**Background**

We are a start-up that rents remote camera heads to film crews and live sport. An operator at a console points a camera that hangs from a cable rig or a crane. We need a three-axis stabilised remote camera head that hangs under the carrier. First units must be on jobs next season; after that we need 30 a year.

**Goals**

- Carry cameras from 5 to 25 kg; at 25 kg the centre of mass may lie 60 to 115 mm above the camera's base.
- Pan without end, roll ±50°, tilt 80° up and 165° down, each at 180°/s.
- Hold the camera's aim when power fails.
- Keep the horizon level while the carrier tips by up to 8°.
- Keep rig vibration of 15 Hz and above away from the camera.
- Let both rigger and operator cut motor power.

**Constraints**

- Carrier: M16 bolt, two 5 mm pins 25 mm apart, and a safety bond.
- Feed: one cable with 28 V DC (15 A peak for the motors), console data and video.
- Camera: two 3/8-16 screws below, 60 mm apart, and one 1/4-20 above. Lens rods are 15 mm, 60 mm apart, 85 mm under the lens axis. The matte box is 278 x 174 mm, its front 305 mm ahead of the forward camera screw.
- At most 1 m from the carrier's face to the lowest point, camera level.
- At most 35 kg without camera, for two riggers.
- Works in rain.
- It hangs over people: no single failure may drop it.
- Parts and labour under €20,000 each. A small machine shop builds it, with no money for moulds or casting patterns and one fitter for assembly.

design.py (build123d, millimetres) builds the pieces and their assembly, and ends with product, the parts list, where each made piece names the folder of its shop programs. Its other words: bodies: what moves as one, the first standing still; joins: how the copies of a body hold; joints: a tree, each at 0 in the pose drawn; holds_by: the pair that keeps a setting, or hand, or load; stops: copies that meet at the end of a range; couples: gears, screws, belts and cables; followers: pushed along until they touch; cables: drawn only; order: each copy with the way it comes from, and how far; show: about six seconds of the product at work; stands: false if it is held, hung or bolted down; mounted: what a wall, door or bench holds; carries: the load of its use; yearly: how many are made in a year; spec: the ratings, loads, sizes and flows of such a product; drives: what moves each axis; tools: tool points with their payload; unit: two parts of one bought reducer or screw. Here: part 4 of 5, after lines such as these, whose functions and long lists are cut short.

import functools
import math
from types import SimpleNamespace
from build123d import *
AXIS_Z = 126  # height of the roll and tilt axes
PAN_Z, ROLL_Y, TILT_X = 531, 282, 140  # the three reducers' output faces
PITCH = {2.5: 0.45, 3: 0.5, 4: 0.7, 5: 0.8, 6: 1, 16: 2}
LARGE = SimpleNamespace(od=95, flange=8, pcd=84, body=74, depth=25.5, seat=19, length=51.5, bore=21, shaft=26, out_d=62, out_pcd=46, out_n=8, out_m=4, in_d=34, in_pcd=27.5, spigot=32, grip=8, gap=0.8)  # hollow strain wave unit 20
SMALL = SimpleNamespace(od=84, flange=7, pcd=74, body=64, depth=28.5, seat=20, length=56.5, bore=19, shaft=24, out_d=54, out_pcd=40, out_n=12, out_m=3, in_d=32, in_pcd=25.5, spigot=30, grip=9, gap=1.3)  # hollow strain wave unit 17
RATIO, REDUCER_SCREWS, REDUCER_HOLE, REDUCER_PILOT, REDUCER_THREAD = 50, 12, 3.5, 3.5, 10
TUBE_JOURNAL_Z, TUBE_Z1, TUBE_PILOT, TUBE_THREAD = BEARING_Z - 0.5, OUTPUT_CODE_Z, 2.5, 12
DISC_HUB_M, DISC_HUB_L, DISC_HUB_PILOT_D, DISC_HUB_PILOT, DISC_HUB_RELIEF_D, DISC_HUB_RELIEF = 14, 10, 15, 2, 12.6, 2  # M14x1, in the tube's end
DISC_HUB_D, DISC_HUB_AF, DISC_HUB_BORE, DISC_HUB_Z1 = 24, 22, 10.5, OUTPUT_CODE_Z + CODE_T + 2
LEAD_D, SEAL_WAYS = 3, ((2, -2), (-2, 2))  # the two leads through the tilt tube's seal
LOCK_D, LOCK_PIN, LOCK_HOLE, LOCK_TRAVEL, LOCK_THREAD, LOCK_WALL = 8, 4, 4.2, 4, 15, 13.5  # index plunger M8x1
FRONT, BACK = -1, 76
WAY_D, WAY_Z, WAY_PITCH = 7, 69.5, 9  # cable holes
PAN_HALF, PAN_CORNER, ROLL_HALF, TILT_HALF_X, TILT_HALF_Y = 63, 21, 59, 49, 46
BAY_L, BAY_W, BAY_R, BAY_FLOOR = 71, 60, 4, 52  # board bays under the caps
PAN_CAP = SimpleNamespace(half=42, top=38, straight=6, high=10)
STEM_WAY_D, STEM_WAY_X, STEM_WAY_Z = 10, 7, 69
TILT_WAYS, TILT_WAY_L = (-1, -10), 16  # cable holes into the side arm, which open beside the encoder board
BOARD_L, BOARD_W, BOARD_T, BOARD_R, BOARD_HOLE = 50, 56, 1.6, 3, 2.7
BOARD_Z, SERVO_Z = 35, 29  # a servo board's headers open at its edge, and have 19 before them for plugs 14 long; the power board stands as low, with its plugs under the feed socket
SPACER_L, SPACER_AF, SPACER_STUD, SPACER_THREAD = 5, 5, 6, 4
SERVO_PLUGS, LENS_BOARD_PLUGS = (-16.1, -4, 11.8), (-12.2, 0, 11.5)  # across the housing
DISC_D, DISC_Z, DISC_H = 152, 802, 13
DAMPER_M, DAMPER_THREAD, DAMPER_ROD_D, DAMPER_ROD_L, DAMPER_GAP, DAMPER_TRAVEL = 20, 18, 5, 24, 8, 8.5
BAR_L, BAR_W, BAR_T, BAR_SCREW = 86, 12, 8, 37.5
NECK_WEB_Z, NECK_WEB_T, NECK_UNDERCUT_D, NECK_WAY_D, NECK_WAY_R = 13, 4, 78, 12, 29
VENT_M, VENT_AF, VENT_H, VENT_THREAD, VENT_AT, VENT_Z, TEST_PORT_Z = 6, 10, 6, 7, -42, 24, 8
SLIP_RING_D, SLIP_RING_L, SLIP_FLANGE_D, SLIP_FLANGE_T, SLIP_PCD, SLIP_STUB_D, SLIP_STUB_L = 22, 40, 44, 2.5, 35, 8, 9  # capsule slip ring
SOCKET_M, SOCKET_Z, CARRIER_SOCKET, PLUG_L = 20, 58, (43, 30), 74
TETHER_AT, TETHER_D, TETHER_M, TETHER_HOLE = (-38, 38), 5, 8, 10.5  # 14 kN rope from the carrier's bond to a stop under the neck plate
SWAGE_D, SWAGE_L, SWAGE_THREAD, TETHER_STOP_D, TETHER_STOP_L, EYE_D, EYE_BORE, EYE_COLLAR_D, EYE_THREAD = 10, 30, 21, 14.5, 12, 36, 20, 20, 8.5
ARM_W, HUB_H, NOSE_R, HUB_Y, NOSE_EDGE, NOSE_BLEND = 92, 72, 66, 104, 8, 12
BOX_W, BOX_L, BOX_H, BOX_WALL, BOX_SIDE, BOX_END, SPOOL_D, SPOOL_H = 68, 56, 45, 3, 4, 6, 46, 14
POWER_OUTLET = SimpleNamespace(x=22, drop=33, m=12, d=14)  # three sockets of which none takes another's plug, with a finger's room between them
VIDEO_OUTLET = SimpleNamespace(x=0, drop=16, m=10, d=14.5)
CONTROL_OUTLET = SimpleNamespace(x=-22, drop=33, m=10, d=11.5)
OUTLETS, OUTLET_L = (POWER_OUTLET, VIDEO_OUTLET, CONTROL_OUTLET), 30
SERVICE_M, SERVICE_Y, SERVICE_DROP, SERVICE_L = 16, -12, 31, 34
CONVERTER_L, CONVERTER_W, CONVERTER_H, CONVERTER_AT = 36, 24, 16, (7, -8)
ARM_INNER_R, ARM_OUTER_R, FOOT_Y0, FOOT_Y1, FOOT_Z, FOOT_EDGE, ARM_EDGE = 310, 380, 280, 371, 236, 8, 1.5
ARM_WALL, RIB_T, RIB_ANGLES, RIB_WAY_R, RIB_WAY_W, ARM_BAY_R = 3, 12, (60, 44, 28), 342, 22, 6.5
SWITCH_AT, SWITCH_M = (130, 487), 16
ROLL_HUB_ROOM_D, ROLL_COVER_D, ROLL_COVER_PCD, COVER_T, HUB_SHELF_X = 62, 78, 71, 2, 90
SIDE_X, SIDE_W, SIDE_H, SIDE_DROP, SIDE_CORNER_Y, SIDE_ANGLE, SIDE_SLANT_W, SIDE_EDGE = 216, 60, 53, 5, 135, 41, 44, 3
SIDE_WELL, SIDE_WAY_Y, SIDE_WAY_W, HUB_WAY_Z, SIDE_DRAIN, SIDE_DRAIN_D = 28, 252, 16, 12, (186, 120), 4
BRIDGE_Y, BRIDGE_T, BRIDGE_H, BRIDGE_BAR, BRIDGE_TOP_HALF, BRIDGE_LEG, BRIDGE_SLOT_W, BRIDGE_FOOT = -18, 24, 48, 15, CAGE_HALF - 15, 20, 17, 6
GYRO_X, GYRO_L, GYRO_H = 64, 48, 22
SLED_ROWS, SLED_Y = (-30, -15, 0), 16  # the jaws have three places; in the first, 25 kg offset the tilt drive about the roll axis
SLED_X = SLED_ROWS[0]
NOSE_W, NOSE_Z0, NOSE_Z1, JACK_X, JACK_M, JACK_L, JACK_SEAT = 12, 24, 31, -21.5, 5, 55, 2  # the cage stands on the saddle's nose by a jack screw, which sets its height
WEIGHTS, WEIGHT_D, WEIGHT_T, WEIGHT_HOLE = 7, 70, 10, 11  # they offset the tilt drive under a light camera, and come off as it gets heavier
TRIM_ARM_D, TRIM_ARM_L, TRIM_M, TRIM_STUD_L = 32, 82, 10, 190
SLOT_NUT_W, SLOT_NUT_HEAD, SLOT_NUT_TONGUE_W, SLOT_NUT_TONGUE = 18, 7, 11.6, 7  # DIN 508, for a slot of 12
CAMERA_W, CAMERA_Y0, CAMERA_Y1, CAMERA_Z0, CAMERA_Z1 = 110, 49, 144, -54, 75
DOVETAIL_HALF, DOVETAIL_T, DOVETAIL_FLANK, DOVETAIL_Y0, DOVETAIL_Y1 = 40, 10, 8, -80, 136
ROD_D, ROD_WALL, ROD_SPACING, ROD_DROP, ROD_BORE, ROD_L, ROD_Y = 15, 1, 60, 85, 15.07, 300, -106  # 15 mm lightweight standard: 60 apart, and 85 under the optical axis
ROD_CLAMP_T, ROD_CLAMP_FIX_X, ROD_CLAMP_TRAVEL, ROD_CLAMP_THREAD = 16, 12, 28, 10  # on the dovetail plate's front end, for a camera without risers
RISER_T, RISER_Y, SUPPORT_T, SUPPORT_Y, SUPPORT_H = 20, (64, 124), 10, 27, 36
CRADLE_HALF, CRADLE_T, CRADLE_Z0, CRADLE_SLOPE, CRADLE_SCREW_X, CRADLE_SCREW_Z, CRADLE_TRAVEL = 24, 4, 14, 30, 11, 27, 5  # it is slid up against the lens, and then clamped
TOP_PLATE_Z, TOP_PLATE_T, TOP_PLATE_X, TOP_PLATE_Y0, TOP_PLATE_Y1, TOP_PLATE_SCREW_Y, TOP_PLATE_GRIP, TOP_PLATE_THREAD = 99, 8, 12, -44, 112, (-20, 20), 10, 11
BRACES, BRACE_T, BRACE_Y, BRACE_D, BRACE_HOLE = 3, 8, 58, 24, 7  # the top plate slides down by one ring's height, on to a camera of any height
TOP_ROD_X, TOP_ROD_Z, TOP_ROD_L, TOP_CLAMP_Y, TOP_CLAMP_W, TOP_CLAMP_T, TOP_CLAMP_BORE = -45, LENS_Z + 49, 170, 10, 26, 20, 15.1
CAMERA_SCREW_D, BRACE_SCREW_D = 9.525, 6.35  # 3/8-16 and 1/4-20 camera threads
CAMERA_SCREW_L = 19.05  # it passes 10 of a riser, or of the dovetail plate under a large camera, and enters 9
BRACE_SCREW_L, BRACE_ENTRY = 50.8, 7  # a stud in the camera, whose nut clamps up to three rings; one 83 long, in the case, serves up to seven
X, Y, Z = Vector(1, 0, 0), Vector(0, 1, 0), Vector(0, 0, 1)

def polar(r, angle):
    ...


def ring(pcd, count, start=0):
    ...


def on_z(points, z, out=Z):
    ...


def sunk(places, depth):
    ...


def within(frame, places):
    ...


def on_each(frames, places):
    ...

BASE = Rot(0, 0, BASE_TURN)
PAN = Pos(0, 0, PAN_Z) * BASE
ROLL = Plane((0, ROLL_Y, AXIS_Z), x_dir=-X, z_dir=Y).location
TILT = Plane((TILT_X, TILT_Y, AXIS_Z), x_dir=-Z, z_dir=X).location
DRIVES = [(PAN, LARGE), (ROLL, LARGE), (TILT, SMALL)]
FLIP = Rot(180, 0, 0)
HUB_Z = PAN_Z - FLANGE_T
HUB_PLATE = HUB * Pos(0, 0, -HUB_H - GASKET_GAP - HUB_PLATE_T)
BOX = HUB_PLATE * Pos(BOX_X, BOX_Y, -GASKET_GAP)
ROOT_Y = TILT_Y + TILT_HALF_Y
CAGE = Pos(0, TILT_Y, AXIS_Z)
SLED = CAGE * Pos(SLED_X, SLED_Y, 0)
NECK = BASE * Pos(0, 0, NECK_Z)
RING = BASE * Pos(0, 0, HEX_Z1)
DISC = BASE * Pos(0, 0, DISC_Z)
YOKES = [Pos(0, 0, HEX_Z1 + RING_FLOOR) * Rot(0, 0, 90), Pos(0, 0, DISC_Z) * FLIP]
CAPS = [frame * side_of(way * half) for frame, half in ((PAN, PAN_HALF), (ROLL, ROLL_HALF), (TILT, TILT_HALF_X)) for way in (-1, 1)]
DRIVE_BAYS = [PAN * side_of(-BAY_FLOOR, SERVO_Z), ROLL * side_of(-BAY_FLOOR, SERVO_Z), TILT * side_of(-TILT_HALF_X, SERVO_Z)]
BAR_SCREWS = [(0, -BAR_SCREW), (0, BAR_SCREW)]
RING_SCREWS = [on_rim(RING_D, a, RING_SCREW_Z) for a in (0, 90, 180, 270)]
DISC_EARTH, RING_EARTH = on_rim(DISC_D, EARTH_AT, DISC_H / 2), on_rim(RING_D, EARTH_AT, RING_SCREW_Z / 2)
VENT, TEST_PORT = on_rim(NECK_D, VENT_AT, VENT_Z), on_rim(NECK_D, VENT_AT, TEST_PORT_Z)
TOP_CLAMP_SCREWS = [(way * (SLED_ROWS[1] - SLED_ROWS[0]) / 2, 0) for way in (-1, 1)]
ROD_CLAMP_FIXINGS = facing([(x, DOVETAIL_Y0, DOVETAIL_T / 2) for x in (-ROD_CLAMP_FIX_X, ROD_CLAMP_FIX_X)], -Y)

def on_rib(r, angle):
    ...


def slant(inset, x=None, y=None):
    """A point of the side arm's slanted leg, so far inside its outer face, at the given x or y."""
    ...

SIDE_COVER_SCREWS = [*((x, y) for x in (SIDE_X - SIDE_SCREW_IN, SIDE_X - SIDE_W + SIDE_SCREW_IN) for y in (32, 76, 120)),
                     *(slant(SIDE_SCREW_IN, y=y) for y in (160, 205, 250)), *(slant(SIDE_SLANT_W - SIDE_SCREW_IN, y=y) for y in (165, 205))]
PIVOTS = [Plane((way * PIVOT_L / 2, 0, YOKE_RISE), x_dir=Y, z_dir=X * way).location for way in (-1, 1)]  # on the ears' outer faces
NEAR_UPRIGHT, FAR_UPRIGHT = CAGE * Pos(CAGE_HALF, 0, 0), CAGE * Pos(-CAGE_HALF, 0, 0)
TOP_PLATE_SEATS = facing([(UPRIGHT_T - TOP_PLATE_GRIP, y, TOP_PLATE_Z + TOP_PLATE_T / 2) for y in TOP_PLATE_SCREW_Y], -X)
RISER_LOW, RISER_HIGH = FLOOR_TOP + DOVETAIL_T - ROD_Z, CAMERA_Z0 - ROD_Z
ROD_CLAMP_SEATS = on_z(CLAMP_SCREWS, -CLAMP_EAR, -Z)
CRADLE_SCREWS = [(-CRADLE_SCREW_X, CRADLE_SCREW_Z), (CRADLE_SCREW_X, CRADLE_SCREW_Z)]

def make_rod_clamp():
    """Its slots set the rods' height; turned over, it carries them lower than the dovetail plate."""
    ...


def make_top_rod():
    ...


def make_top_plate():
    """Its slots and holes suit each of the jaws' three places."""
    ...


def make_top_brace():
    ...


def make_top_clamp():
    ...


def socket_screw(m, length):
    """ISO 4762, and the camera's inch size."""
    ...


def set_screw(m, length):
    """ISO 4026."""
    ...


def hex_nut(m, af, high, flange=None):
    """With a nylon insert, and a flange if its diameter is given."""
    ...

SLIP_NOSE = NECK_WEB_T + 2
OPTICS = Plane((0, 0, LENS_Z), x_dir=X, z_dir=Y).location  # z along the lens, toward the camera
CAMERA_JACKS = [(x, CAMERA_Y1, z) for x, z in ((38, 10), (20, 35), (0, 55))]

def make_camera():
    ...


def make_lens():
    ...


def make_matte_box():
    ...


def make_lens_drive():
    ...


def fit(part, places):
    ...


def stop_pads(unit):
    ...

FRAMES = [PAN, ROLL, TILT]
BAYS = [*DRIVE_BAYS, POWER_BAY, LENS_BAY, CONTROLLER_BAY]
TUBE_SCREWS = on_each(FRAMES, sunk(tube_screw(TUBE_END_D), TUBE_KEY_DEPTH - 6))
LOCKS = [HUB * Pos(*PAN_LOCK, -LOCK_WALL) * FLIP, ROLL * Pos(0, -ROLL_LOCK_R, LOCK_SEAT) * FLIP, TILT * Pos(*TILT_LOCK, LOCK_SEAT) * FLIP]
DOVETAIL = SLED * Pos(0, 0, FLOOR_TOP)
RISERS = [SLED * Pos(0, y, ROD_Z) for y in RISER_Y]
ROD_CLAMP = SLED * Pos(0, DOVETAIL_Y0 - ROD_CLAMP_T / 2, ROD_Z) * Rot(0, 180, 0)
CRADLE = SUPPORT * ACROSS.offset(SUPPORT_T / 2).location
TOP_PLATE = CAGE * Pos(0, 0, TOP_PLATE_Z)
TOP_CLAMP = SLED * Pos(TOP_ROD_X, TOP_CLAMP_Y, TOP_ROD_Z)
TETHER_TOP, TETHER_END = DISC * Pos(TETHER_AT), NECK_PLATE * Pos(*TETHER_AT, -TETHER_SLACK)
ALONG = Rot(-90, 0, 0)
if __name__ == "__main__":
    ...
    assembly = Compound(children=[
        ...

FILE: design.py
        *fit(socket_screw(4, 12), within(CRADLE, on_z(CRADLE_SCREWS, CRADLE_T))),  # Cradle screw
        ROD_CLAMP * make_rod_clamp(),  # Rod clamp-1
        *fit(socket_screw(5, 25), within(DOVETAIL, sunk(ROD_CLAMP_FIXINGS, -ROD_CLAMP_T))),  # Clamp fixing screw
        *fit(socket_screw(4, 20), within(ROD_CLAMP, ROD_CLAMP_SEATS)),  # Rod clamp screw
        *fit(socket_screw(CAMERA_SCREW_D, CAMERA_SCREW_L), on_each(RISERS, [Pos(0, 0, RISER_HIGH - DOVETAIL_T) * FLIP])),  # Camera screw
        TOP_PLATE * make_top_plate(),  # Top plate-1
        *fit(socket_screw(4, 20), within(FAR_UPRIGHT, TOP_PLATE_SEATS)),  # Top plate screw
        *fit(make_top_brace(), [SLED * Pos(0, BRACE_Y, CAMERA_Z1 + k * BRACE_T) for k in range(BRACES)]),  # Top brace
        SLED * Pos(0, BRACE_Y, CAMERA_Z1 - BRACE_ENTRY + BRACE_SCREW_L) * set_screw(BRACE_SCREW_D, BRACE_SCREW_L),  # Brace screw-1
        SLED * Pos(0, BRACE_Y, TOP_PLATE_Z + TOP_PLATE_T) * hex_nut(BRACE_SCREW_D, 11.1, 8.4, flange=14.2),  # Brace nut-1
        TOP_CLAMP * make_top_clamp(),  # Top clamp-1
        *fit(socket_screw(4, 16), within(TOP_CLAMP, on_z(TOP_CLAMP_SCREWS, TOP_PLATE_Z + TOP_PLATE_T - TOP_ROD_Z))),  # Top clamp screw
        TOP_CLAMP * Pos(0, 0, -ROD_D / 2 - 5) * FLIP * set_screw(5, 5),  # Rod set screw-1
        TOP_CLAMP * Pos(0, TOP_CLAMP_T / 2 - TOP_ROD_L, 0) * ALONG * make_top_rod(),  # Top rod-1
        SLED * make_camera(),  # Camera-1
        SLED * OPTICS * make_lens(),  # Lens-1
        SLED * OPTICS * make_matte_box(),  # Matte box-1
        SLED * make_lens_drive(),  # Lens drive-1
    ])


# ================================================================ Product
ALUMINIUM, BLACK, GREY, DARK_SCREW = "aluminium 6061-T6", "#1d1e21 anodised aluminium", "#77787a anodised aluminium", "blackened steel"
SLICK = "#1d1e21 hard anodised aluminium"  # with PTFE, so that the dovetail slides without cocking
WEATHERPROOF = {"finish": "stainless steel", "material": "stainless steel 316"}  # A4-80, for what the head hangs from
AXES = ("pan", "roll", "tilt")
PAST_FRONT = 90  # travel that takes a part out of a housing


def made(finish, material, *names, **more):
    return {name: {"folder": name.lower().replace(" ", "_"), "material": material, "finish": finish, **more} for name in names}


def standard(sizes, finish=DARK_SCREW, **more):
    return {name: {"bought": size, "finish": finish, **more} for size, names in sizes.items() for name in names}


def bought(what, material, finish, grams, **more):
    return {"bought": what, "material": material, "finish": finish, "grams": grams, **more}


def thread(male, d, pitch, start, end):
    return {"male": male, "d": d, "pitch": pitch, "from": [round(v, 3) for v in start], "to": [round(v, 3) for v in end]}


def axial(male, d, pitch, z0, z1):
    return [thread(male, d, pitch, (0, 0, z0), (0, 0, z1))]


def reducer(name, unit, what, grams):
    end = unit.seat + 1 - unit.length
    return {f"{name} reducer housing": bought(what, "alloy steel", "grey steel", grams[0]),
            f"{name} reducer output": bought(what, "bearing steel", "bright steel", grams[1], threads=[thread(False, unit.out_m, PITCH[unit.out_m], (x, y, unit.seat), (x, y, unit.seat - 1.5 * unit.out_m)) for x, y in ring(unit.out_pcd, unit.out_n)]),
            f"{name} reducer input": bought(what, "alloy steel", "bright steel", grams[2], threads=[thread(False, 3, 0.5, (x, y, end), (x, y, end + 4.5)) for x, y in ring(unit.in_pcd, 6)])}


def copies(name, count, group=0):
    """The copies of one group, where they come in groups of that count."""
    return [f"{name}-{group * count + k + 1}" for k in range(count)]


def every(**counts):
    return [c for name, count in counts.items() for c in copies(name.replace("_", " "), count)]


def sized(name, k):
    return f"Large {name}-{k + 1}" if k < 2 else f"Small {name}-1"


def xyz(vector):
    return [round(v, 4) + 0 for v in vector]


def way(frame, local=Z):
    return (frame * Pos(local)).position - frame.position


def put(names, source, travel=40):
    return {"put": [names] if isinstance(names, str) else names, "from": xyz(source), "travel": travel}


def group(name, steps, source, travel):
    return [{"group": name, "steps": steps}, put("@" + name, source, travel)]


def first(*names):
    return {"put": list(names)}


def board_steps(k, name):
    out = way(BAYS[k])
    return [put(copies("Board spacer", 4, k), out), put(name, out), put(copies("Board screw", 4, k), out)]


def cap_steps(k, name):
    out = way(CAPS[k])
    return [put(f"Cap gasket-{k + 1}", out), put(name, out), put(copies("Cap screw", 4, k), out)]


def lid_steps(k):
    back = way(FRAMES[k])
    return [put(f"Lid gasket-{k}", back), put(f"Lid-{k}", back), put(copies("Lid screw", 4, k - 1), back)]


def cable_bush(k):
    return ("Cable bush-1", "Cable bush-2", "Cable seal-1")[k]


def stop_block_of(k):
    return f"{('Large', 'Small')[k - 1]} stop block-1"


def reducer_screws(k):
    """The pan drive has no stop block, and two plain screws in its place."""
    plain = REDUCER_SCREWS - 2
    return [*copies("Reducer screw", plain, k), *([] if k else copies("Reducer screw", 3 * plain + 2)[-2:])]


def drive_steps(k):
    back, n, axis = way(FRAMES[k]), k + 1, AXES[k]
    cup = [first(f"Bearing cup-{n}"), put([f"Tube bearing outer-{n}", f"Tube bearing inner-{n}"], -back), put(f"Motor encoder disc-{n}", back)]
    disc = [first(f"Disc hub-{n}"), put(f"Output encoder disc-{n}", -back), *([put(f"Disc bush-{k}", back)] if k else [])]
    core = [first(*(sized(f"reducer {part}", k) for part in ("housing", "output", "input"))), put(sized("rotor hub", k), back), put(copies("Rotor screw", 6, k), back),
            put(f"Rotor-{n}", back), *group(f"{axis} cup", cup, back, 20)]
    output = [first(sized("output flange", k)), put(f"Flange dowel-{n}", -back), put(f"Cable tube-{n}", back), put(f"Tube set screw-{n}", way(TUBE_SCREWS[k]))]
    pads = [put(name, way(FRAMES[k] * place), 10) for name, place in zip(copies("Stop pad", 2, k - 1), stop_pads(DRIVES[k][1]))]
    stop = [*group(f"{axis} stop", [first(stop_block_of(k)), *pads], -back, 40), put(copies("Stop screw", 2, k - 1), -back)] if k else []
    return [first(f"{axis.title()} housing-1"), put([f"Stator-{n}", f"Windings-{n}"], back), *group(f"{axis} core", core, -back, PAST_FRONT), put(reducer_screws(k), -back), *stop,
            *group(f"{axis} output", output, -back, PAST_FRONT), put(f"Encoder board-{n}", back), put(copies("Encoder screw", 2, k), back), *group(f"{axis} disc", disc, back, 20),
            put(cable_bush(k), -back), put(f"Thermal pad-{n}", way(DRIVE_BAYS[k])), *board_steps(k, f"Servo board-{n}")]


def lock_step(k):
    return put([f"Lock body-{k + 1}", f"Lock pin-{k + 1}"], way(LOCKS[k]), 20)


def bush_steps(k):
    return [put(name, way(YOKES[k] * pivot), 15) for name, pivot in zip(copies("Pivot bush", 2, k), PIVOTS)]


def pivot_steps(k):
    out = way(YOKES[k] * PIVOTS[1])
    return [put(f"Pivot screw-{k + 1}", out, 70), put(f"Pivot nut-{k + 1}", -out, 60)]


def rope_bars(k):
    return [f"Rope bar-{k + 1}", f"Rope bar-{7 + (6 - k) % 6}"]


RIGHT, PLATE_BUSHES = way(BASE, X), ["Cable bush-3", "Cable bush-4"]
OVER_TETHER = 180
cardan = [
    first("Isolator plate-2"), put("Damper ring-1", Z), put(copies("Isolator screw", 6, 1), -Z),
    put("Yoke-1", Z), put(copies("Yoke screw", 4), Z), *group("spider", [first("Spider-1"), *bush_steps(0), *bush_steps(1)], Z, 40), *pivot_steps(0),
    put(copies("Damper plunger", 4), Z), *(put(name, way(RING * place), 15) for name, place in zip(copies("Plunger screw", 4), RING_SCREWS)),
    *group("top disc", [first("Top disc-1"), put("Top boss-1", Z), put(copies("Boss screw", 4), -Z), put("Yoke-2", -Z), put(copies("Yoke screw", 4, 1), -Z), put("Carrier socket-1", Z),
                        *(put([f"Damper body-{n}", f"Damper rod-{n}"], -Z) for n in range(1, 5))], Z, 60),
    *pivot_steps(1), put("Earth screw-1", way(DISC * DISC_EARTH), 15), put("Earth screw-2", way(RING * RING_EARTH), 15),
]
# Each lead is drawn in with its contacts crimped on, and their housing is clicked on at the board; caps, lids and covers go on only when all is plugged in
order = [
    *drive_steps(0), *board_steps(3, "Power board-1"),
    put("Hub-1", -Z), put(copies("Large output screw", 8), -Z, 80), put("Lock bracket-1", -X), put(copies("Bracket screw", 2), -X), lock_step(0),

    put("Drive sleeve-1", Z), *group("neck", [first("Neck-1"), put(["Breather vent-1", "Test port screw-1"], way(NECK * VENT), 15),
                                              put(["Slip ring body-1", "Slip ring rotor-1"], Z, 60), put(copies("Slip ring screw", 3), Z)], Z, 40),
    put(copies("Post", 4), Z), *group("plates", [first("Neck plate-1"), put("Adapter-1", Z), put(copies("Plate screw", 4), -Z), put("Tether stud-1", -Z, OVER_TETHER), put("Tether stop-1", -Z)], Z, 40),
    put(copies("Post screw", 4), Z, 80),
    {"group": "roll drive", "steps": drive_steps(1)},
    *group("curved arm", [first("Near arm half-1"), put(every(Arm_dowel=2, Tenon_dowel=2), -X, 80), put(["Motor switch-1", "Motor switch button-1"], X), put("@roll drive", -X, 80), put("Far arm half-1", -X, 60),
                          put(copies("Rib screw", 6), -X, 60), put(copies("Tenon screw", 2), -X, 90)], -Z, 60),
    put(copies("Tongue screw", 4), Z), put(copies("Screw plug", 4), Z),
    put("Roll hub-1", -Y), put(copies("Large output screw", 8, 1), -Y, 70), lock_step(1),
    *group("side arm", [first("Side arm-1"), put(copies("Shelf dowel", 4), -Z), put("Side arm cover-1", -Z), put(copies("Side cover screw", len(SIDE_COVER_SCREWS)), -Z)], Z, 60), put(copies("Shelf screw", 4), -Z, 50),
    *group("tilt drive", [*drive_steps(2), *board_steps(4, "Lens board-1"), put("Front cover-1", -Y), put(copies("Front cover screw", 6), -Y)], -Z, 70), put(copies("Shelf screw", 4, 1), -Z, 50),
    put("Tilt saddle-1", -X), put(copies("Small output screw", 12), -X), lock_step(2),
    put("Near upright-1", -X), put(copies("Slide washer", 4), -X), put(copies("Slide screw", 4), -X), put("Jack screw-1", Z, JACK_L + 5),
    *group("cage floor", [first("Cage floor-1"), put("Far upright-1", Z), put(copies("Floor screw", 3), -Z)], -Z, 40), put(copies("Floor screw", 3, 1), -Z),
    put("Bridge-1", Z), put("Accessory bracket-1", Z), put(copies("Bridge screw", 3), Z, 60), put("Gyro unit-1", Z), put(copies("Gyro screw", 4), Z),
    *cap_steps(4, "Tilt cap-1"), *cap_steps(5, "Lower tilt cap-1"), *lid_steps(2),
    put("Roll hub gasket-1", -Y), put("Roll hub cover-1", -Y), put(copies("Cover screw", 4), -Y),
    *cap_steps(2, "Roll cap-1"), *cap_steps(3, "Roll cap-2"), *lid_steps(1),
    *group("equipment", [first("Equipment box-1"), put("Video converter-1", Z, 60), put(["Camera outlet-1", "Video outlet-1", "Control outlet-1"], Y), put("Service socket-1", -X), put("Box gasket-1", Z), put("Hub plate-1", Z), put(copies("Box screw", 4), Z),
                         put(PLATE_BUSHES, Z), *board_steps(5, "Controller board-1"), put("Hub gasket-1", Z)], -Z, 40),
    put(copies("Hub plate screw", 6), -Z),
    *cap_steps(0, "Pan cap-1"), {"group": "feed cap", "steps": [first("Feed cap-1"), put("Feed socket-1", RIGHT), put("Socket nut-1", -RIGHT)]}, *cap_steps(1, "@feed cap"),
    *group("lower isolator", [first("Isolator plate-1"), *(put([*rope_bars(k), f"Rope coil-{k + 1}"], Z) for k in range(6)), put(copies("Bar screw", 12), -Z, 20)], Z, OVER_TETHER), put(copies("Isolator screw", 6), Z),
    *group("cardan", cardan, Z, OVER_TETHER), put(copies("Bar screw", 12, 1), Z, 20), put("Eye nut-1", Z),
    put(["Feed plug ring-1", "Feed plug boot-1"], RIGHT),
    *group("slot nut", [first("Slot nut-1"), put("Trim stud-1", -X)], X, TRIM_STUD_L), put("Trim arm-1", -X, TRIM_STUD_L), *(put(name, -X, TRIM_STUD_L - TRIM_ARM_L) for name in copies("Counterweight", WEIGHTS)), put("Weight nut-1", -X),
    {"group": "camera", "steps": [first("Camera-1", "Lens-1"), put(copies("Riser", 2), -Z), put(copies("Camera screw", 2), -Z, 50), put("Dovetail plate-1", -Z), put(copies("Riser foot screw", 4), -Z),
                                  put(copies("Rod", 2), Y, 310), put(copies("Riser screw", 4), -Z), put("Lens support-1", -Y, 230), put(copies("Support screw", 2), Z, 25),
                                  {"put": ["Lens cradle-1"], "path": [[0, 0, -8], [0, -230, 0]]}, put(copies("Cradle screw", 2), -Y),
                                  put("Rod clamp-1", -Y), put(copies("Clamp fixing screw", 2), -Y), put(copies("Rod clamp screw", 2), Z, 25)]},
    {"put": ["@camera"], "path": [[0, 0, 14], [0, -320, 0]]},
    put("Safety screw-1", -Z), put("Jaw-1", X, 30), put("Jaw-2", -X, 30), put(copies("Jaw screw", 4), -Z),
    *group("top plate", [first("Top plate-1"), put("Top clamp-1", -Z), put(copies("Top clamp screw", 2), Z), put("Top rod-1", -Y), put("Rod set screw-1", -Z)], -Y, 260), put(copies("Top plate screw", 2), -X),
    *(put(name, X, 60) for name in copies("Top brace", BRACES)), put("Brace screw-1", Z, 45), put("Brace nut-1", Z, 20), put("Lens drive-1", -Y, 90), put("Matte box-1", -Y),
]


def cable(d, *runs, finish="black rubber"):
    """runs: (body, frame, points in that frame)."""
    points = [(body, (frame * Pos(p)).position) for body, frame, places in runs for p in places]
    ahead = [(points[min(k + 1, len(points) - 1)][1] - p).normalized() + (p - points[max(k - 1, 0)][1]).normalized() if 0 < k < len(points) - 1 else points[1][1] - p if k == 0 else p - points[-2][1] for k, (_, p) in enumerate(points)]
    return {"d": d, "finish": finish, "through": [[body, [round(v, 1) for v in p], [round(v, 3) for v in a.normalized()]] for (body, p), a in zip(points, ahead)]}


PLUG_Z, GATE_Z = HUB_Z - HUB_H + 15, HUB_Z - HUB_H + 27  # the controller's plugs, and the way through the tongue
LOOP_Y, LOOP_Z, LOOP_R, LOOP_PITCH = 31, GATE_Z + 15, 13, 3.5  # every lead to the hub plate has a service loop, on which the plate hangs 80 low to be plugged
RING_LOOP_Y, RING_LOOP_Z, RING_LOOP_R, RING_LOOP_PITCH = -19, LOOP_Z + 10, 17, 8
FEED_LOOP_Z, FEED_LOOP_R = 48, 12.5  # the feed socket's leads make a turn in the well, so that its cap lifts off by 70


def into_bay(floor, k, side=-1):
    """From the encoder's recess through a cable hole to the plugs of a board."""
    hole, (plugs, middle) = k * WAY_PITCH, (SERVO_PLUGS, SERVO_Z) if side < 0 else (LENS_BOARD_PLUGS, BOARD_Z)
    plug = plugs[k + 1]
    return [(side * x, y, z) for x, y, z in ((38, hole, 70.6), (floor - 2, hole, WAY_Z), (floor + 6, (hole + plug) / 2, 66.5), (floor + 9, plug, middle + BOARD_L / 2 - 1))]


def into_tube(x):
    """Over the disc hub, in the lid's band."""
    return [(x, 11, DISC_HUB_Z1 + 7.5), (x, 2.6, DISC_HUB_Z1 + 4.5), (x, 0, DISC_HUB_Z1 - 2), (x, 0, TUBE_Z1 - DISC_HUB_L)]


def from_power_board(side, k):
    """From a bus plug over a signal plug and past the feed socket to a cable hole."""
    return [(BAY_FLOOR + 10.5, side * 18, 35.5), (BAY_FLOOR + 14, side * 19, 48), (BAY_FLOOR + 13, side * 17, 60), (BAY_FLOOR + 8, side * 5 + k * 7, 68), *into_bay(BAY_FLOOR, k, 1)[1::-1]]


def feed_lead(d, start, level, pole):
    """From its plug on the power board once round the well, at its own level, to its pole of the feed socket."""
    turn = [(level, y, FEED_LOOP_Z + z) for y, z in (polar(FEED_LOOP_R, angle) for angle in (-60, -120, -180))]
    return cable(d, ("base", PAN, [*start, *turn, (level + 4, pole[0] - 5, SOCKET_Z + pole[1] - 1), (BAY_FLOOR + 6, pole[0], SOCKET_Z + pole[1]), (BAY_FLOOR + 13, pole[0], SOCKET_Z + pole[1])]))


def service_loop(x):
    """Upright, between the controller and the hub's gate."""
    return [(x + LOOP_PITCH * k / 4, LOOP_Y + y, LOOP_Z + z) for k in range(6) for y, z in [polar(LOOP_R, 180 - 90 * k)]]


def ring_loop(r, angles):
    """Level, under the pan tube."""
    return [(x, RING_LOOP_Y + y, RING_LOOP_Z - RING_LOOP_PITCH * (angle - angles[0]) / 360) for angle in angles for x, y in [polar(r, angle)]]


def down_the_arm(plug, lane, x, shift):
    """From the controller through the hub's gate, the tongue and the ribs to the roll housing's stem."""
    ribs = [(x, *on_rib(RIB_WAY_R + shift, a)) for a in (66, *RIB_ANGLES[:1], 52, RIB_ANGLES[1], 36, RIB_ANGLES[2])]
    return [(*plug, PLUG_Z), *service_loop(lane), (x, 66, GATE_Z + 4 + shift), (x, HUB_Y, GATE_Z + shift), *ribs, (x, 330 + shift, FOOT_Z + 55), (x, ROLL_Y + STEM_WAY_Z + shift / 2, FOOT_Z + 27)]


def to_tilt(plug, lane, shift, hole):
    """On from the stem through the roll tube and the side arm to the tilt housing's recess, where it rises beside the encoder board."""
    x, level, root = -STEM_WAY_X, AXIS_Z + HUB_WAY_Z, TILT_X + WAY_Z
    return [("pan link", Location(), down_the_arm(plug, lane, x, shift)),
            ("pan link", ROLL, [(-x, 100, STEM_WAY_Z + shift), (-x, 48, STEM_WAY_Z + shift), (-x + shift / 2, 35, 73.8), (shift, 24, 81.5), *into_tube(shift)]),
            ("roll link", ROLL, [(shift, 0, 30), (shift, 0, -7), (shift, 0, -12)]),
            ("roll link", Location(), [(12, SIDE_WAY_Y + 4, AXIS_Z + 8 + shift), (40, SIDE_WAY_Y + shift, level), (HUB_SHELF_X + 4, SIDE_WAY_Y + shift, level), (*slant(SIDE_SLANT_W / 3 - shift, y=225), level),
                                       (*slant(SIDE_SLANT_W / 2 - shift, y=140), level), (root - 8 + shift, 50, level), (root - 5, ROOT_Y + 22, AXIS_Z - hole), (root - 0.5, ROOT_Y + 8, AXIS_Z - hole)]),
            ("roll link", TILT, [(hole, TILT_HALF_Y - 1, WAY_Z), (hole + 1, 36, 72.5)])]


def to_outlet(outlet, way, *start, d=3):
    """From the controller through a bush in the hub plate."""
    return cable(d, ("pan link", HUB_PLATE, [*start, (*way, 8), (*way, -4)]), ("pan link", BOX, [(0.8 * outlet.x, 10, 9 - outlet.drop), (outlet.x, 16, 1 - outlet.drop), (outlet.x, BOX_BACK, -outlet.drop)]))


def camera_lead(outlet, jack):
    """It hangs in a loop behind the camera, which the ends of the tilt range take up."""
    jx, jy, jz = jack
    x, back = outlet.x, BOX_L / 2 + OUTLET_L
    return cable(4, ("pan link", BOX, [(x, back, -outlet.drop), (x + 2, back + 16, -outlet.drop - 24), (0.6 * x + 6, back + 28, -130)]),
                 ("pan link", Pos(SLED_X, SLED_Y, 0), [(jx + 14, 130, 162), (jx + 8, 175, 55), (jx + 4, 156, 8), (jx, 124, 48)]), ("cage", SLED, [(jx, jy + 52, jz - 28), (jx, jy + 36, jz - 4), (jx, jy + 12, jz)]))


# Supply, 24 to 34 V, from the carrier's socket through the feed loop to the power board, where each of three rails has its own fuse and clamp:
#   motor rail   28 V, 15 A fuse, which the controller shares among the axes; switched by the stop loop. An ideal diode keeps what the motors give back from the supply,
#                and a brake chopper with a 2 A fuse burns it from 3 V over the supply. A 7 A fuse to each servo board: pan on the power board, roll and tilt on the controller
#   camera rail  28 V, 10 A fuse: 150 W at the camera outlet
#   logic rail   28 V, 3 A fuse: every board's converters; 12 V 2.2 A on the controller for a small camera and the video converter;
#                a 1 A fuse there to the lens board, for 12 V 0.9 A to gyro and lens drive
# The slip ring has two 10 A ways each for motor rail, camera rail and return, on 2, 2 and 4 cores and contacts of 0.75 mm2; its 2 A ways take the logic rail (two), stop loop, CAN and console pair.
# An eight-core PTFE lead takes motor rail (2 x 0.25 mm2 each way), logic rail and CAN to each servo board.
# Each motor (7.2 A, limited to 12 A by its servo board) has 6 x 0.5 mm2, two cores and contacts to a phase, and each encoder board (5 V, BiSS) a six-core lead to its servo board.
# The CAN FD bus, 4 Mbit/s, stays inside the head. The console has an RS-485 pair of its own to the controller, whose port bears 60 V.
# The stop loop carries current from the controller through the shoulder switch, the slip ring, the feed and the console's button to two switches in series in the motor rail:
#   open or shorted to ground, it turns both off. The servo boards then brake by their windings, and the balanced head stays where it is.
# The gyro (RS-422) and the lens drive (CAN) hang on the lens board by the tilt tube, each with a drip loop before its seal. There are no brakes and no fans.
HOMES = [("base", PAN, BAY_FLOOR), ("pan link", ROLL, BAY_FLOOR), ("roll link", TILT, TILT_HALF_X)]
BOX_BACK, SLIP_TOP = BOX_L / 2 - BOX_END, BACK + NECK_WEB_Z + NECK_WEB_T + SLIP_RING_L - SLIP_NOSE
SLIP_TIP = SLIP_TOP - SLIP_RING_L - SLIP_STUB_L
cables = [
    cable(11, ("mount", DISC, [(*CARRIER_SOCKET, 1), (52, 30, -19), (76, 26, -32)]), ("base", PAN, [(124, 10, 221), (166, 0, 196), (196, 0, 162), (207, 0, 122), (188, 0, 75), (PAN_HALF + PAN_CAP.high + PLUG_L, 0, SOCKET_Z)])),
    cable(TETHER_D, ("mount", TETHER_TOP, [(0, 0, -SWAGE_L)]), ("base", TETHER_END, [(0, 0, 60), (0, 0, 0), (0, 0, -TETHER_STOP_L)]), finish="stainless steel"),
    cable(3, ("mount", DISC * DISC_EARTH, [(-3.8, 0, 1.6), (-20, -4, 3)]), ("base", RING * RING_EARTH, [(32, -20, 8), (16, -6, 4), (3.8, 0, 1.6)])),  # the earth lead; its ring tags are not drawn
    feed_lead(3, [(62.5, -2, 37), (61, -2, 45), (54, -2, 49), (45, 2, 47)], 42, (3, 2)),
    feed_lead(3, [(62.5, 5, 37), (61, 5, 45), (54, 5.5, 49), (47.5, 9, 46)], 45.5, (-1, 0)),
    feed_lead(2.5, [(60.7, 14, 55), (59, 14, 60), (53, 14.5, 60), (50, 15, 50)], 49.5, (-3, -3.5)),
    *(cable(4, (body, frame, [(-28, 0, 72.4), (-33, 0, 72.1), *into_bay(floor, 0)])) for body, frame, floor in HOMES),
    *(cable(3, (body, frame, [(6, -30.5, 74.3), (-2, -35, 74), (-13, -33, 73.6), (-25, -22, 73.4), (-32, -11, 73), *into_bay(floor, -1)])) for body, frame, floor in HOMES),
    cable(3, ("base", PAN, [*from_power_board(1, 1), (28, 14, 74), (0, 27, 80), (-24, 16, 77), (-32, 9.5, 74.6), *into_bay(BAY_FLOOR, 1)])),
    cable(5, ("base", PAN, [*from_power_board(-1, 0), (31, 0, 78), (NECK_WAY_R, 0, BACK + NECK_WEB_Z + 2), (24, 0, SLIP_TOP - 5), (12, 0, SLIP_TOP + 13), (2, 0, SLIP_TOP + 8), (0, 0, SLIP_TOP)])),
    cable(2, ("base", PAN, [(60.7, -14, 55), (60, -12, 63), *into_bay(BAY_FLOOR, -1, 1)[1::-1], (31, -6, 78), (NECK_WAY_R, -4, BACK + NECK_WEB_Z + 2), (24, -4, SLIP_TOP - 5), (12, -4, SLIP_TOP + 13), (2, -4, SLIP_TOP + 8),
                            (0, -4, SLIP_TOP)])),  # the slip ring's two signal pairs
    cable(5, ("pan link", PAN, [(0, -1, SLIP_TIP), (0, -1, 30), (0, -1, -7), (0, -1, -12)]), ("pan link", Location(), [*ring_loop(RING_LOOP_R, (150, 210, 270, 330, 390)), (1, -10, PLUG_Z + 28), (-4, -27, PLUG_Z + 20), (-4.5, -33, PLUG_Z)])),
    cable(3, ("pan link", Location(), [(0, 7.5, PLUG_Z - 4), *service_loop(0), (2, 66, GATE_Z), (10, HUB_Y, GATE_Z - 6), (12, 122, GATE_Z), (ARM_W / 2 - 26, *SWITCH_AT)])),
    cable(3, ("pan link", Location(), down_the_arm((9, 16.5), 8, STEM_WAY_X, 0)),
          ("pan link", ROLL, [(-STEM_WAY_X, 100, STEM_WAY_Z), (-STEM_WAY_X, 48, STEM_WAY_Z), (-8, 35, 73.8), (-20, 22, 74.6), (-32, 9, 74.1), *into_bay(BAY_FLOOR, 1)])),
    cable(3, *to_tilt((-9, 16.5), -15, 2, TILT_WAYS[1]), ("roll link", TILT, [(-12, 28, 75.4), (-22, 18, 74.6), (-32, 9, 74.1), *into_bay(TILT_HALF_X, 1)])),
    cable(3, *to_tilt((-8, 7.5), -7.5, -2, TILT_WAYS[0]), ("roll link", TILT, [(10, 31, 73), (25, 25, 73), (33, 12, 73.2), *into_bay(TILT_HALF_X, 1, 1)])),
    cable(LEAD_D, ("roll link", TILT, [*into_bay(TILT_HALF_X, 0, 1)[::-1], (32, 3, 73.3), (21, 21, 74), (10, 28, 78), (3, 21, 84), *into_tube(SEAL_WAYS[0][0])]), ("tilt link", TILT, [(*SEAL_WAYS[0], 30), (*SEAL_WAYS[0], -12), (*SEAL_WAYS[0], -26)]),
          ("cage", CAGE, [(102, -3, -9), (98, -9, -22), (98, -22, -24), (100, -30, -6), (104, -30, 40), (107, -22, 84), (106, -2, 130), (104, -1, 168), (98, -8, 184), (GYRO_X + GYRO_L / 2, BRIDGE_Y, 184)])),
    cable(LEAD_D, ("roll link", TILT, [*into_bay(TILT_HALF_X, -1, 1)[::-1], (28, -1, 73.2), (19, 13, 74.2), (8, 17, 80), (-1, 19, 84), *into_tube(SEAL_WAYS[1][0])]), ("tilt link", TILT, [(*SEAL_WAYS[1], 30), (*SEAL_WAYS[1], -12), (*SEAL_WAYS[1], -26)]),
          ("cage", CAGE, [(100, 3, -5), (91, 1, -20), (76, -8, -18), (60, -20, 20), (30, -45, 66)]), ("cage", SLED, [(0, -86, 90), (-50, -106, 100), (-70, -111, 96), (-75, -111, TOP_ROD_Z + 27)])),
    to_outlet(POWER_OUTLET, (10.8, 25.4), (16.5, -33, 19), (21, -25, 35), (27, 4, 32), (17, 22, 21), d=3.5),
    to_outlet(POWER_OUTLET, (10, 29.4), (22, 8, 15), (21, 15, 26), (14, 28, 20)),
    to_outlet(CONTROL_OUTLET, (-10.5, 29), (-23, 8, 15), (-22, 15, 23), (-14, 27, 18)),
    cable(3, ("pan link", HUB_PLATE, [(8, 8, 15), (8, 14, 23), (7, 24, 18), (7, 26, 3)]), ("pan link", BOX, [(11, 7, -13), (11, -4, -26)])),
    cable(3, ("pan link", HUB_PLATE, [(-23, -3, 15), (-21, 6, 26), (-12, 22, 22), (-9, 25, 3)]), ("pan link", BOX, [(-6, 4, -13), (-13, -7, -21), (-20, SERVICE_Y, -29), (BOX_END - BOX_W / 2, SERVICE_Y, -SERVICE_DROP)])),
    cable(2, ("pan link", BOX, [(VIDEO_OUTLET.x, BOX_BACK, -VIDEO_OUTLET.drop), (1, 15, -19), (3, 11, -30), (4, CONVERTER_AT[1] + CONVERTER_W / 2, -33)])),
    cable(2, ("pan link", PAN, [(0, 2.4, SLIP_TIP), (0, 2.6, 30), (0, 2.8, -12)]), ("pan link", Location(), [*ring_loop(RING_LOOP_R + 4, (135, 210, 270, 330, 390)), (-4, 6, PLUG_Z + 26), (-19, 16, PLUG_Z + 14)]),
          ("pan link", HUB_PLATE, [(-8, 28, 16), (-6.5, 28, 3)]), ("pan link", BOX, [(-1, 9, -13), (2, -4, -26)])),
    *(camera_lead(outlet, jack) for outlet, jack in zip(OUTLETS, CAMERA_JACKS)),
]


def board_fixings(k):
    return [*copies("Board spacer", 4, k), *copies("Board screw", 4, k)]


def fixed_in_drive(k):
    n, caps = k + 1, (["Pan cap-1", "Feed cap-1"], copies("Roll cap", 2), ["Tilt cap-1", "Lower tilt cap-1"])[k]
    return [f"{AXES[k].title()} housing-1", sized("reducer housing", k), f"Stator-{n}", f"Windings-{n}", *reducer_screws(k), f"Encoder board-{n}", *copies("Encoder screw", 2, k), f"Thermal pad-{n}", f"Servo board-{n}",
            *board_fixings(k), *caps, *copies("Cap gasket", 2, k), *copies("Cap screw", 8, k),
            *([stop_block_of(k), *copies("Stop pad", 2, k - 1), *copies("Stop screw", 2, k - 1), f"Lid-{k}", f"Lid gasket-{k}", *copies("Lid screw", 4, k - 1)] if k else [])]


def output_of_drive(k):
    screws = copies("Large output screw", 8, k) if k < 2 else copies("Small output screw", 12)
    return [sized("reducer output", k), sized("output flange", k), *(f"{name}-{k + 1}" for name in ("Flange dowel", "Cable tube", "Tube set screw", "Tube bearing inner", "Disc hub", "Output encoder disc", "Lock body")), cable_bush(k), *screws,
            *([f"Disc bush-{k}"] if k else [])]


def rotor_of_drive(k):
    return [sized("reducer input", k), sized("rotor hub", k), *copies("Rotor screw", 6, k), *(f"{name}-{k + 1}" for name in ("Rotor", "Bearing cup", "Tube bearing outer", "Motor encoder disc"))]


LINKS = ("base", "pan link", "roll link", "tilt link")
AXIS_WAYS = (Z, Y, -X)
MOTOR = "frameless torque motor 70 x 10, bore 40, 0.75 N m"
LOCK = "index plunger M8x1, pin 4, travel 4, with rest position"
SLIP_RING_UNIT = "capsule slip ring 22 mm, 6 x 10 A, 8 x 2 A and a 75 ohm channel"
FEED_PLUG = "circular cable plug M20, 4 x 15 A, 6 x 2 A and coax"
SWITCH_UNIT = "latching push switch 16 mm, 36 V 2 A"
BEARING = "deep groove ball bearing 6803-ZZ, 17 x 26 x 5"
ISOLATOR = "wire rope isolator, 3 mm stainless rope 7 x 19 in 7 loops, bars 86 x 12 x 8 tapped M5, 15 N/mm"
DAMPER = "hydraulic damper M20x1, stroke 17, 10 N s/mm, with free return by a spring of 4 to 21 N"
TETHER = "safety tether, 5 mm stainless rope, 14 kN, with a swaged M8 stud and a swaged stop"
CAMERA = "box camera 12 V 20 W with zoom lens"
ARM_HALVES = ("Near arm half-1", "Far arm half-1")
SEALED = [("Adapter-1", "Neck plate-1"), ("Neck plate-1", "Neck-1"), ("Neck-1", "Pan housing-1"), ARM_HALVES, *((half, end) for half in ARM_HALVES for end in ("Hub-1", "Roll housing-1")),
          ("Side arm-1", "Roll hub-1"), ("Side arm-1", "Tilt housing-1"),
          *(pair for k, link in enumerate(("Hub-1", "Roll hub-1", "Tilt saddle-1"))
            for pair in ((sized("output flange", k), link), (sized("reducer output", k), sized("output flange", k)), (sized("reducer housing", k), f"{AXES[k].title()} housing-1")))]

product = {
    "name": "Three-axis remote camera head on a wire-rope isolator",
    "yearly": 30,
    "pieces": {
        **made(BLACK, ALUMINIUM, "Top disc", "Yoke", "Spider", "Neck", "Pan housing", "Roll housing", "Tilt housing", "Pan cap", "Feed cap", "Roll cap", "Tilt cap", "Lower tilt cap", "Front cover", "Lid",
               "Large output flange", "Small output flange", "Hub", "Lock bracket", "Hub plate", "Equipment box", "Near arm half", "Far arm half", "Roll hub", "Roll hub cover", "Side arm", "Side arm cover",
               "Tilt saddle", "Near upright", "Far upright", "Trim arm", "Cage floor", "Bridge", "Accessory bracket", "Jaw", "Riser", "Lens support", "Lens cradle", "Rod clamp", "Top plate", "Top brace", "Top clamp"),
        **made(SLICK, ALUMINIUM, "Dovetail plate"),
        **made(GREY, ALUMINIUM, "Damper ring", "Isolator plate", "Adapter", "Neck plate", "Post"),
        **made("aluminium", ALUMINIUM, "Large rotor hub", "Small rotor hub", "Large stop block", "Small stop block", "Bearing cup"),
        **made("aluminium", ALUMINIUM, "Cable tube", threads=axial(False, DISC_HUB_M, 1, TUBE_Z1 - TUBE_PILOT, TUBE_Z1 - TUBE_THREAD)),
        **made("aluminium", ALUMINIUM, "Disc hub", threads=axial(True, DISC_HUB_M, 1, TUBE_Z1 - DISC_HUB_PILOT - DISC_HUB_RELIEF, TUBE_Z1 - DISC_HUB_L)),
        **made("stainless steel", "stainless steel 303", "Top boss", "Damper plunger"),
        **made("stainless steel", "stainless steel 304", "Rod", "Top rod", "Counterweight"),
        **made("black rubber", "rubber EPDM", "Cap gasket", "Lid gasket", "Hub gasket", "Box gasket", "Roll hub gasket"),
        **made("green", "FR4", "Servo board", "Encoder board", "Power board", "Controller board", "Lens board"),
        **standard({"ISO4762 M2.5x5": ["Board screw"], "ISO4762 M3x8": ["Gyro screw"], "ISO4762 M3x10": ["Cap screw"], "ISO4762 M3x14": ["Reducer screw"], "ISO4762 M3x16": ["Small output screw"],
                    "ISO4762 M3x20": ["Stop screw"], "ISO4762 M4x12": ["Cradle screw"], "ISO4762 M4x16": ["Large output screw", "Top clamp screw"],
                    "ISO4762 M4x20": ["Bracket screw", "Rib screw", "Support screw", "Top plate screw", "Rod clamp screw"], "ISO4762 M4x25": ["Riser screw"], "ISO4762 M5x12": ["Riser foot screw"], "ISO4762 M5x16": ["Jaw screw"], "ISO4762 M5x25": ["Clamp fixing screw"], "ISO4762 M6x12": ["Safety screw"],
                    "ISO4762 M6x16": ["Bridge screw"], "ISO4762 M6x20": ["Floor screw"], "ISO4762 M6x30": ["Shelf screw"], "ISO4762 M6x70": ["Tenon screw"],
                    "ISO7380 M2.5x6": ["Encoder screw"], "ISO7380 M3x6": ["Slip ring screw", "Front cover screw"], "ISO7380 M3x8": ["Rotor screw", "Lid screw", "Cover screw"], "ISO7380 M3x10": ["Hub plate screw", "Box screw", "Side cover screw"],
                    "ISO4026 M3x6": ["Tube set screw"], "ISO4026 M5x5": ["Rod set screw"], "ISO2338 4x10": ["Flange dowel"], "ISO2338 4x12": ["Arm dowel"], "ISO2338 6x16": ["Shelf dowel"], "ISO2338 8x70": ["Tenon dowel"]}),
        **standard({"ISO4762 M6x12": ["Boss screw"], "ISO4762 M6x16": ["Yoke screw", "Isolator screw"], "ISO4762 M6x20": ["Plate screw"], "ISO4762 M6x30": ["Tongue screw"], "ISO4762 M6x60": ["Post screw"],
                    "ISO4762 M6x25": ["Slide screw"], "ISO7089 M6": ["Slide washer"], f"ISO4017 M{JACK_M}x{JACK_L}": ["Jack screw"],
                    "ISO7380 M4x6": ["Earth screw", "Test port screw"], "ISO7380 M4x8": ["Plunger screw"], "ISO7380 M5x16": ["Bar screw"], f"ROD M10x{TRIM_STUD_L}": ["Trim stud"], "ISO7040 M10": ["Weight nut"]}, **WEATHERPROOF),
        **reducer("Large", LARGE, "strain wave reducer, hollow unit 20, 50 to 1, 25 N m, bore 21, output bearing 187 N m", (938, 276, 120)),
        **reducer("Small", SMALL, "strain wave reducer, hollow unit 17, 50 to 1, 16 N m, bore 19, output bearing 124 N m", (680, 200, 120)),
        "Tube bearing outer": bought(BEARING, "bearing steel", "bright steel", 4.8),
        "Tube bearing inner": bought(BEARING, "bearing steel", "bright steel", 3.2),
        "Stator": bought(MOTOR, "laminated silicon steel", "steel", 89.2),
        "Windings": bought(MOTOR, "copper, potted", "copper", 102.9),
        "Rotor": bought(MOTOR, "steel ring with neodymium magnets", "nickel", 71.6),
        "Motor encoder disc": bought("magnetic nonius code disc 34 x 19, 32 periods of 1.5 mm poles", "steel with bonded ferrite", "dark grey plastic", 8),
        "Output encoder disc": bought("magnetic nonius code disc 34 x 19, 32 periods of 1.5 mm poles", "steel with bonded ferrite", "dark grey plastic", 8),
        "Lock body": bought(LOCK, "zinc steel", "zinc steel", 6, threads=axial(True, LOCK_D, 1, -1, -LOCK_THREAD)),
        "Lock pin": bought(LOCK, "steel pin, blackened, with a pa6 knob", "black plastic", 6),
        "Stop pad": bought("self-adhesive polyurethane pad 8 x 5 x 3, 95 Shore A", "rubber", "black rubber", 0.2),
        "Damper body": bought(DAMPER, "aluminium, oil-filled", BLACK, 45, threads=axial(True, DAMPER_M, 1, 0, DISC_H)),
        "Damper rod": bought(DAMPER, "stainless steel", "stainless steel", 4),
        "Pivot bush": bought("flanged composite bush 8 x 10 x 9.5, flange 15", "bronze strip with sintered bronze and PTFE lining", "bronze", 2.8),
        "Pivot screw": bought("shoulder screw 8 x 50, M6, ISO 7379, stainless A4-70", "stainless steel 316", "stainless steel", 27, threads=axial(True, 6, 1, -2.6, -11)),
        "Pivot nut": bought("flange nut M6 with nylon insert, DIN 6926, A4", "stainless steel 316", "stainless steel", 4, threads=axial(False, 6, 1, 0, 9)),
        "Rope bar": bought(ISOLATOR, "aluminium", GREY, 17, threads=[thread(False, 5, PITCH[5], (x, y, 0), (x, y, BAR_T)) for x, y in BAR_SCREWS]),
        "Rope coil": bought(ISOLATOR, "stainless steel 316", "stainless steel", 33),
        "Tether stud": bought(TETHER, "stainless steel 316", "stainless steel", 24, threads=axial(True, TETHER_M, 1.25, 0, SWAGE_THREAD)),
        "Tether stop": bought(TETHER, "stainless steel 316", "stainless steel", 18),
        "Eye nut": bought("eye nut M8, DIN 582, 140 kg working and 8.4 kN proof load, stainless A4", "stainless steel 316", "stainless steel", 50, threads=axial(False, TETHER_M, 1.25, 0, EYE_THREAD)),
        "Breather vent": bought("screw-in membrane vent M6x0.75, 10 across flats, IP67", "stainless steel", "stainless steel", 4, threads=axial(True, VENT_M, 0.75, 0, -VENT_THREAD)),
        "Slot nut": bought("T-slot nut M10 for a slot of 12, DIN 508, stainless", "stainless steel", "stainless steel", 20, threads=axial(False, TRIM_M, 1.5, -SLOT_NUT_HEAD, SLOT_NUT_TONGUE)),
        "Board spacer": bought("male-female hexagon standoff M2.5 x 5 + 6, 5 across flats, brass", "brass", "brass", 1, threads=[*axial(True, 2.5, PITCH[2.5], 0, -SPACER_STUD), *axial(False, 2.5, PITCH[2.5], SPACER_L, SPACER_L - SPACER_THREAD)]),
        "Thermal pad": bought("thermal gap pad 24 x 8 x 3, self-adhesive", "silicone", "grey rubber", 1.2),
        "Slip ring body": bought(SLIP_RING_UNIT, "plastic", "black plastic", 45),
        "Slip ring rotor": bought(SLIP_RING_UNIT, "plastic with gold rings", "black plastic", 15),
        "Drive sleeve": bought("silicone hose 11 x 7, 22 long", "silicone", "grey rubber", 1.5),
        "Cable bush": bought("rubber cable grommet, push-in, for a 13 hole, bore 9", "rubber", "black rubber", 0.8),
        "Disc bush": bought("rubber cable grommet, push-in, for a 10.5 hole, bore 7.5", "rubber", "black rubber", 0.5),
        "Cable seal": bought("rubber sealing grommet, push-in, for a 13 hole, slit for two 3 mm leads", "rubber EPDM", "black rubber", 1.2),
        "Screw plug": bought("rubber blanking plug for an 11 counterbore", "rubber EPDM", "black rubber", 0.3),
        "Feed socket": bought("circular panel socket M20, 4 x 15 A, 6 x 2 A and coax", "brass, nickel plated", "nickel", 28, threads=[*axial(True, SOCKET_M, 1, 0, -8), *axial(True, SOCKET_M, 1, 3, 11)]),
        "Carrier socket": bought("push-pull panel socket M20 with dust cap, moulded on its lead, 4 x 15 A, 6 x 2 A and coax", "brass, black chromed", "black plastic", 45, threads=axial(True, SOCKET_M, 1, 0, -DISC_H)),
        "Socket nut": bought("panel nut M20x1", "brass, nickel plated", "nickel", 3, threads=axial(False, SOCKET_M, 1, 0, -3)),
        "Feed plug ring": bought(FEED_PLUG, "brass, nickel plated", "nickel", 35, threads=axial(False, SOCKET_M, 1, 3, 11)),
        "Feed plug boot": bought(FEED_PLUG, "plastic", "black plastic", 25),
        "Camera outlet": bought("push-pull panel socket M12x1 with its plug, size 1, 4 poles, one key, 50 V 10 A", "brass, black chromed", "black plastic", 22, threads=axial(True, POWER_OUTLET.m, 1, 0, -BOX_END)),
        "Video outlet": bought("BNC panel socket M10x1 with its plug, 75 ohm, for SDI", "brass, nickel plated", "nickel", 20, threads=axial(True, VIDEO_OUTLET.m, 1, 0, -BOX_END)),
        "Control outlet": bought("push-pull panel socket M10x1 with its plug, size 0, 6 poles, two keys, 30 V 2 A", "brass, black chromed", "black plastic", 14, threads=axial(True, CONTROL_OUTLET.m, 1, 0, -BOX_END)),
        "Service socket": bought("panel socket M16x1 with dust cap, 30 V 2 A", "brass, black chromed", "black plastic", 30, threads=axial(True, SERVICE_M, 1, 0, -BOX_END)),
        "Motor switch": bought(SWITCH_UNIT, "stainless steel", "stainless steel", 18, threads=axial(True, SWITCH_M, 1, 0, -12)),
        "Motor switch button": bought(SWITCH_UNIT, "stainless steel", "stainless steel", 3),
        "Video converter": bought("SDI reclocker module 12 V 2 W", "aluminium", "grey paint", 45),
        "Gyro unit": bought("three-axis gyro and accelerometer unit 12 V 1.5 W, RS-422", "aluminium", "#2b2522 paint", 55),
        "Camera screw": bought("socket cap screw 3/8-16 x 3/4", "alloy steel", DARK_SCREW, 18, threads=axial(True, CAMERA_SCREW_D, 1.588, -2, -CAMERA_SCREW_L)),
        "Brace screw": bought("socket set screw 1/4-20 x 2", "alloy steel", DARK_SCREW, 10, threads=axial(True, BRACE_SCREW_D, 1.27, 0, -BRACE_SCREW_L)),
        "Brace nut": bought("flange nut 1/4-20 with nylon insert", "alloy steel", DARK_SCREW, 5, threads=axial(False, BRACE_SCREW_D, 1.27, 0, 8.4)),

        "Camera": bought(CAMERA, "magnesium", "#18191b paint", 1900, threads=[*(thread(False, CAMERA_SCREW_D, 1.588, (0, y, CAMERA_Z0), (0, y, CAMERA_Z0 + 10)) for y in RISER_Y),
                                                                                       thread(False, BRACE_SCREW_D, 1.27, (0, BRACE_Y, CAMERA_Z1), (0, BRACE_Y, CAMERA_Z1 - 8))]),
        "Lens": bought(CAMERA, "aluminium and glass", "blackened steel", 2300, prop=True),
        "Matte box": bought("clip-on matte box with two filter trays", "carbon fibre and aluminium", "#141518 plastic", 650, prop=True),
        "Lens drive": bought("lens motor unit 12 V 8 W, CAN FD, with rod clamp", "aluminium", "#18191b paint", 300),  # its pinion and the gear ring that it turns on the lens are not drawn
    },
    "bodies": {
        "mount": [*every(Top_boss=1, Top_disc=1, Boss_screw=4, Damper_body=4, Carrier_socket=1, Tether_stud=1, Eye_nut=1, Earth_screw=1), "Yoke-2", *copies("Yoke screw", 4, 1), "Pivot screw-2", "Pivot nut-2"],
        "spider": every(Spider=1, Pivot_bush=4),
        "base": [*fixed_in_drive(0), *board_fixings(3), "Earth screw-2", "Breather vent-1", "Test port screw-1",
                 *every(Yoke=1, Yoke_screw=4, Pivot_screw=1, Pivot_nut=1, Damper_plunger=4, Damper_ring=1, Plunger_screw=4, Isolator_plate=2, Isolator_screw=12, Rope_bar=12, Bar_screw=24, Rope_coil=6, Adapter=1, Neck_plate=1, Plate_screw=4,
                        Tether_stop=1, Neck=1, Post=4, Post_screw=4, Slip_ring_body=1, Slip_ring_screw=3, Feed_socket=1, Socket_nut=1, Feed_plug_ring=1, Feed_plug_boot=1, Power_board=1)],
        "pan link": [*output_of_drive(0), *fixed_in_drive(1), *board_fixings(5), *PLATE_BUSHES,
                     *every(Slip_ring_rotor=1, Drive_sleeve=1, Hub=1, Lock_bracket=1, Bracket_screw=2, Hub_gasket=1, Hub_plate=1, Hub_plate_screw=6, Box_gasket=1, Equipment_box=1, Box_screw=4, Video_converter=1, Camera_outlet=1, Video_outlet=1, Control_outlet=1, Service_socket=1,
                            Controller_board=1, Near_arm_half=1, Far_arm_half=1, Arm_dowel=2, Rib_screw=6, Tenon_dowel=2, Tenon_screw=2, Tongue_screw=4, Screw_plug=4, Motor_switch=1, Motor_switch_button=1)],
        "roll link": [*output_of_drive(1), *fixed_in_drive(2), *board_fixings(4),
                      *every(Roll_hub=1, Roll_hub_gasket=1, Roll_hub_cover=1, Side_arm=1, Side_arm_cover=1, Cover_screw=4, Side_cover_screw=len(SIDE_COVER_SCREWS), Shelf_screw=8, Shelf_dowel=4, Front_cover=1, Front_cover_screw=6, Lens_board=1)],
        "tilt link": [*output_of_drive(2), *every(Tilt_saddle=1, Slide_washer=4, Slide_screw=4)],
        "jack": ["Jack screw-1"],
        "cage": every(Near_upright=1, Far_upright=1, Cage_floor=1, Floor_screw=6, Bridge=1, Accessory_bracket=1, Bridge_screw=3, Gyro_unit=1, Gyro_screw=4, Slot_nut=1, Trim_stud=1, Trim_arm=1, Counterweight=WEIGHTS,
                      Weight_nut=1, Dovetail_plate=1, Safety_screw=1, Jaw=2, Jaw_screw=4, Riser_foot_screw=4, Riser=2, Riser_screw=4, Rod=2, Lens_support=1, Support_screw=2, Lens_cradle=1, Cradle_screw=2, Rod_clamp=1, Clamp_fixing_screw=2, Rod_clamp_screw=2, Camera_screw=2,
                      Top_plate=1, Top_plate_screw=2, Top_brace=BRACES, Brace_screw=1, Brace_nut=1, Top_clamp=1, Top_clamp_screw=2, Rod_set_screw=1, Top_rod=1, Camera=1, Lens=1, Matte_box=1, Lens_drive=1),
        **{f"damper {n}": [f"Damper rod-{n}"] for n in range(1, 5)},
        **{f"{axis} rotor": rotor_of_drive(k) for k, axis in enumerate(AXES)},
        **{f"{axis} lock": [f"Lock pin-{k + 1}"] for k, axis in enumerate(AXES)},
    },
    # All screws but those that set the camera have medium thread locker, which is not listed
    "joins": [
        *([*pair, "glue"] for pair in SEALED),  # flange sealant against rain: the screws and dowels carry the load, and the joints can be opened
        *(pair + ["glue"] for k, axis in enumerate(AXES) for pair in ([f"Stator-{k + 1}", f"{axis.title()} housing-1"], [f"Rotor-{k + 1}", sized("rotor hub", k)], [f"Motor encoder disc-{k + 1}", f"Bearing cup-{k + 1}"],
                                                                      [f"Output encoder disc-{k + 1}", f"Disc hub-{k + 1}"], [f"Cable tube-{k + 1}", sized("output flange", k)], [f"Thermal pad-{k + 1}", f"{axis.title()} housing-1"])),
        *(pair + ["press"] for k in range(3) for pair in ([f"Tube bearing outer-{k + 1}", f"Bearing cup-{k + 1}"], [f"Bearing cup-{k + 1}", sized("rotor hub", k)], [f"Flange dowel-{k + 1}", sized("output flange", k)])),
        *([pad, stop_block_of(k), "glue"] for k in (1, 2) for pad in copies("Stop pad", 2, k - 1)),
        *([cable_bush(k), f"Cable tube-{k + 1}", "press"] for k in range(3)),
        *([f"Disc bush-{k}", f"Disc hub-{k + 1}", "press"] for k in (1, 2)),
        *([bush, "Hub plate-1", "press"] for bush in PLATE_BUSHES),
        ["Side arm cover-1", "Side arm-1", "glue"],  # epoxy, at 3 MPa under the rated load; the leads are drawn through the closed box
        ["Drive sleeve-1", "Disc hub-1", "press"], ["Drive sleeve-1", "Slip ring rotor-1", "press"], ["Video converter-1", "Equipment box-1", "glue"],
        *([bush, "Spider-1", "press"] for bush in copies("Pivot bush", 4)),
        *([pin, "Near arm half-1", "press"] for pin in every(Arm_dowel=2, Tenon_dowel=2)),
        *([f"Rope coil-{k + 1}", bar, "crimp"] for k in range(6) for bar in rope_bars(k)),  # by the isolator's maker
        *([pin, "Side arm-1", "press"] for pin in copies("Shelf dowel", 4)),
        *([plug, "Hub-1", "press"] for plug in copies("Screw plug", 4)),
        *([rod, clamp, "clamp"] for rod in copies("Rod", 2) for clamp in (*copies("Riser", 2), "Lens support-1", "Rod clamp-1")),
        ["Matte box-1", "Lens-1", "clamp"], ["Lens drive-1", "Top rod-1", "clamp"],
    ],
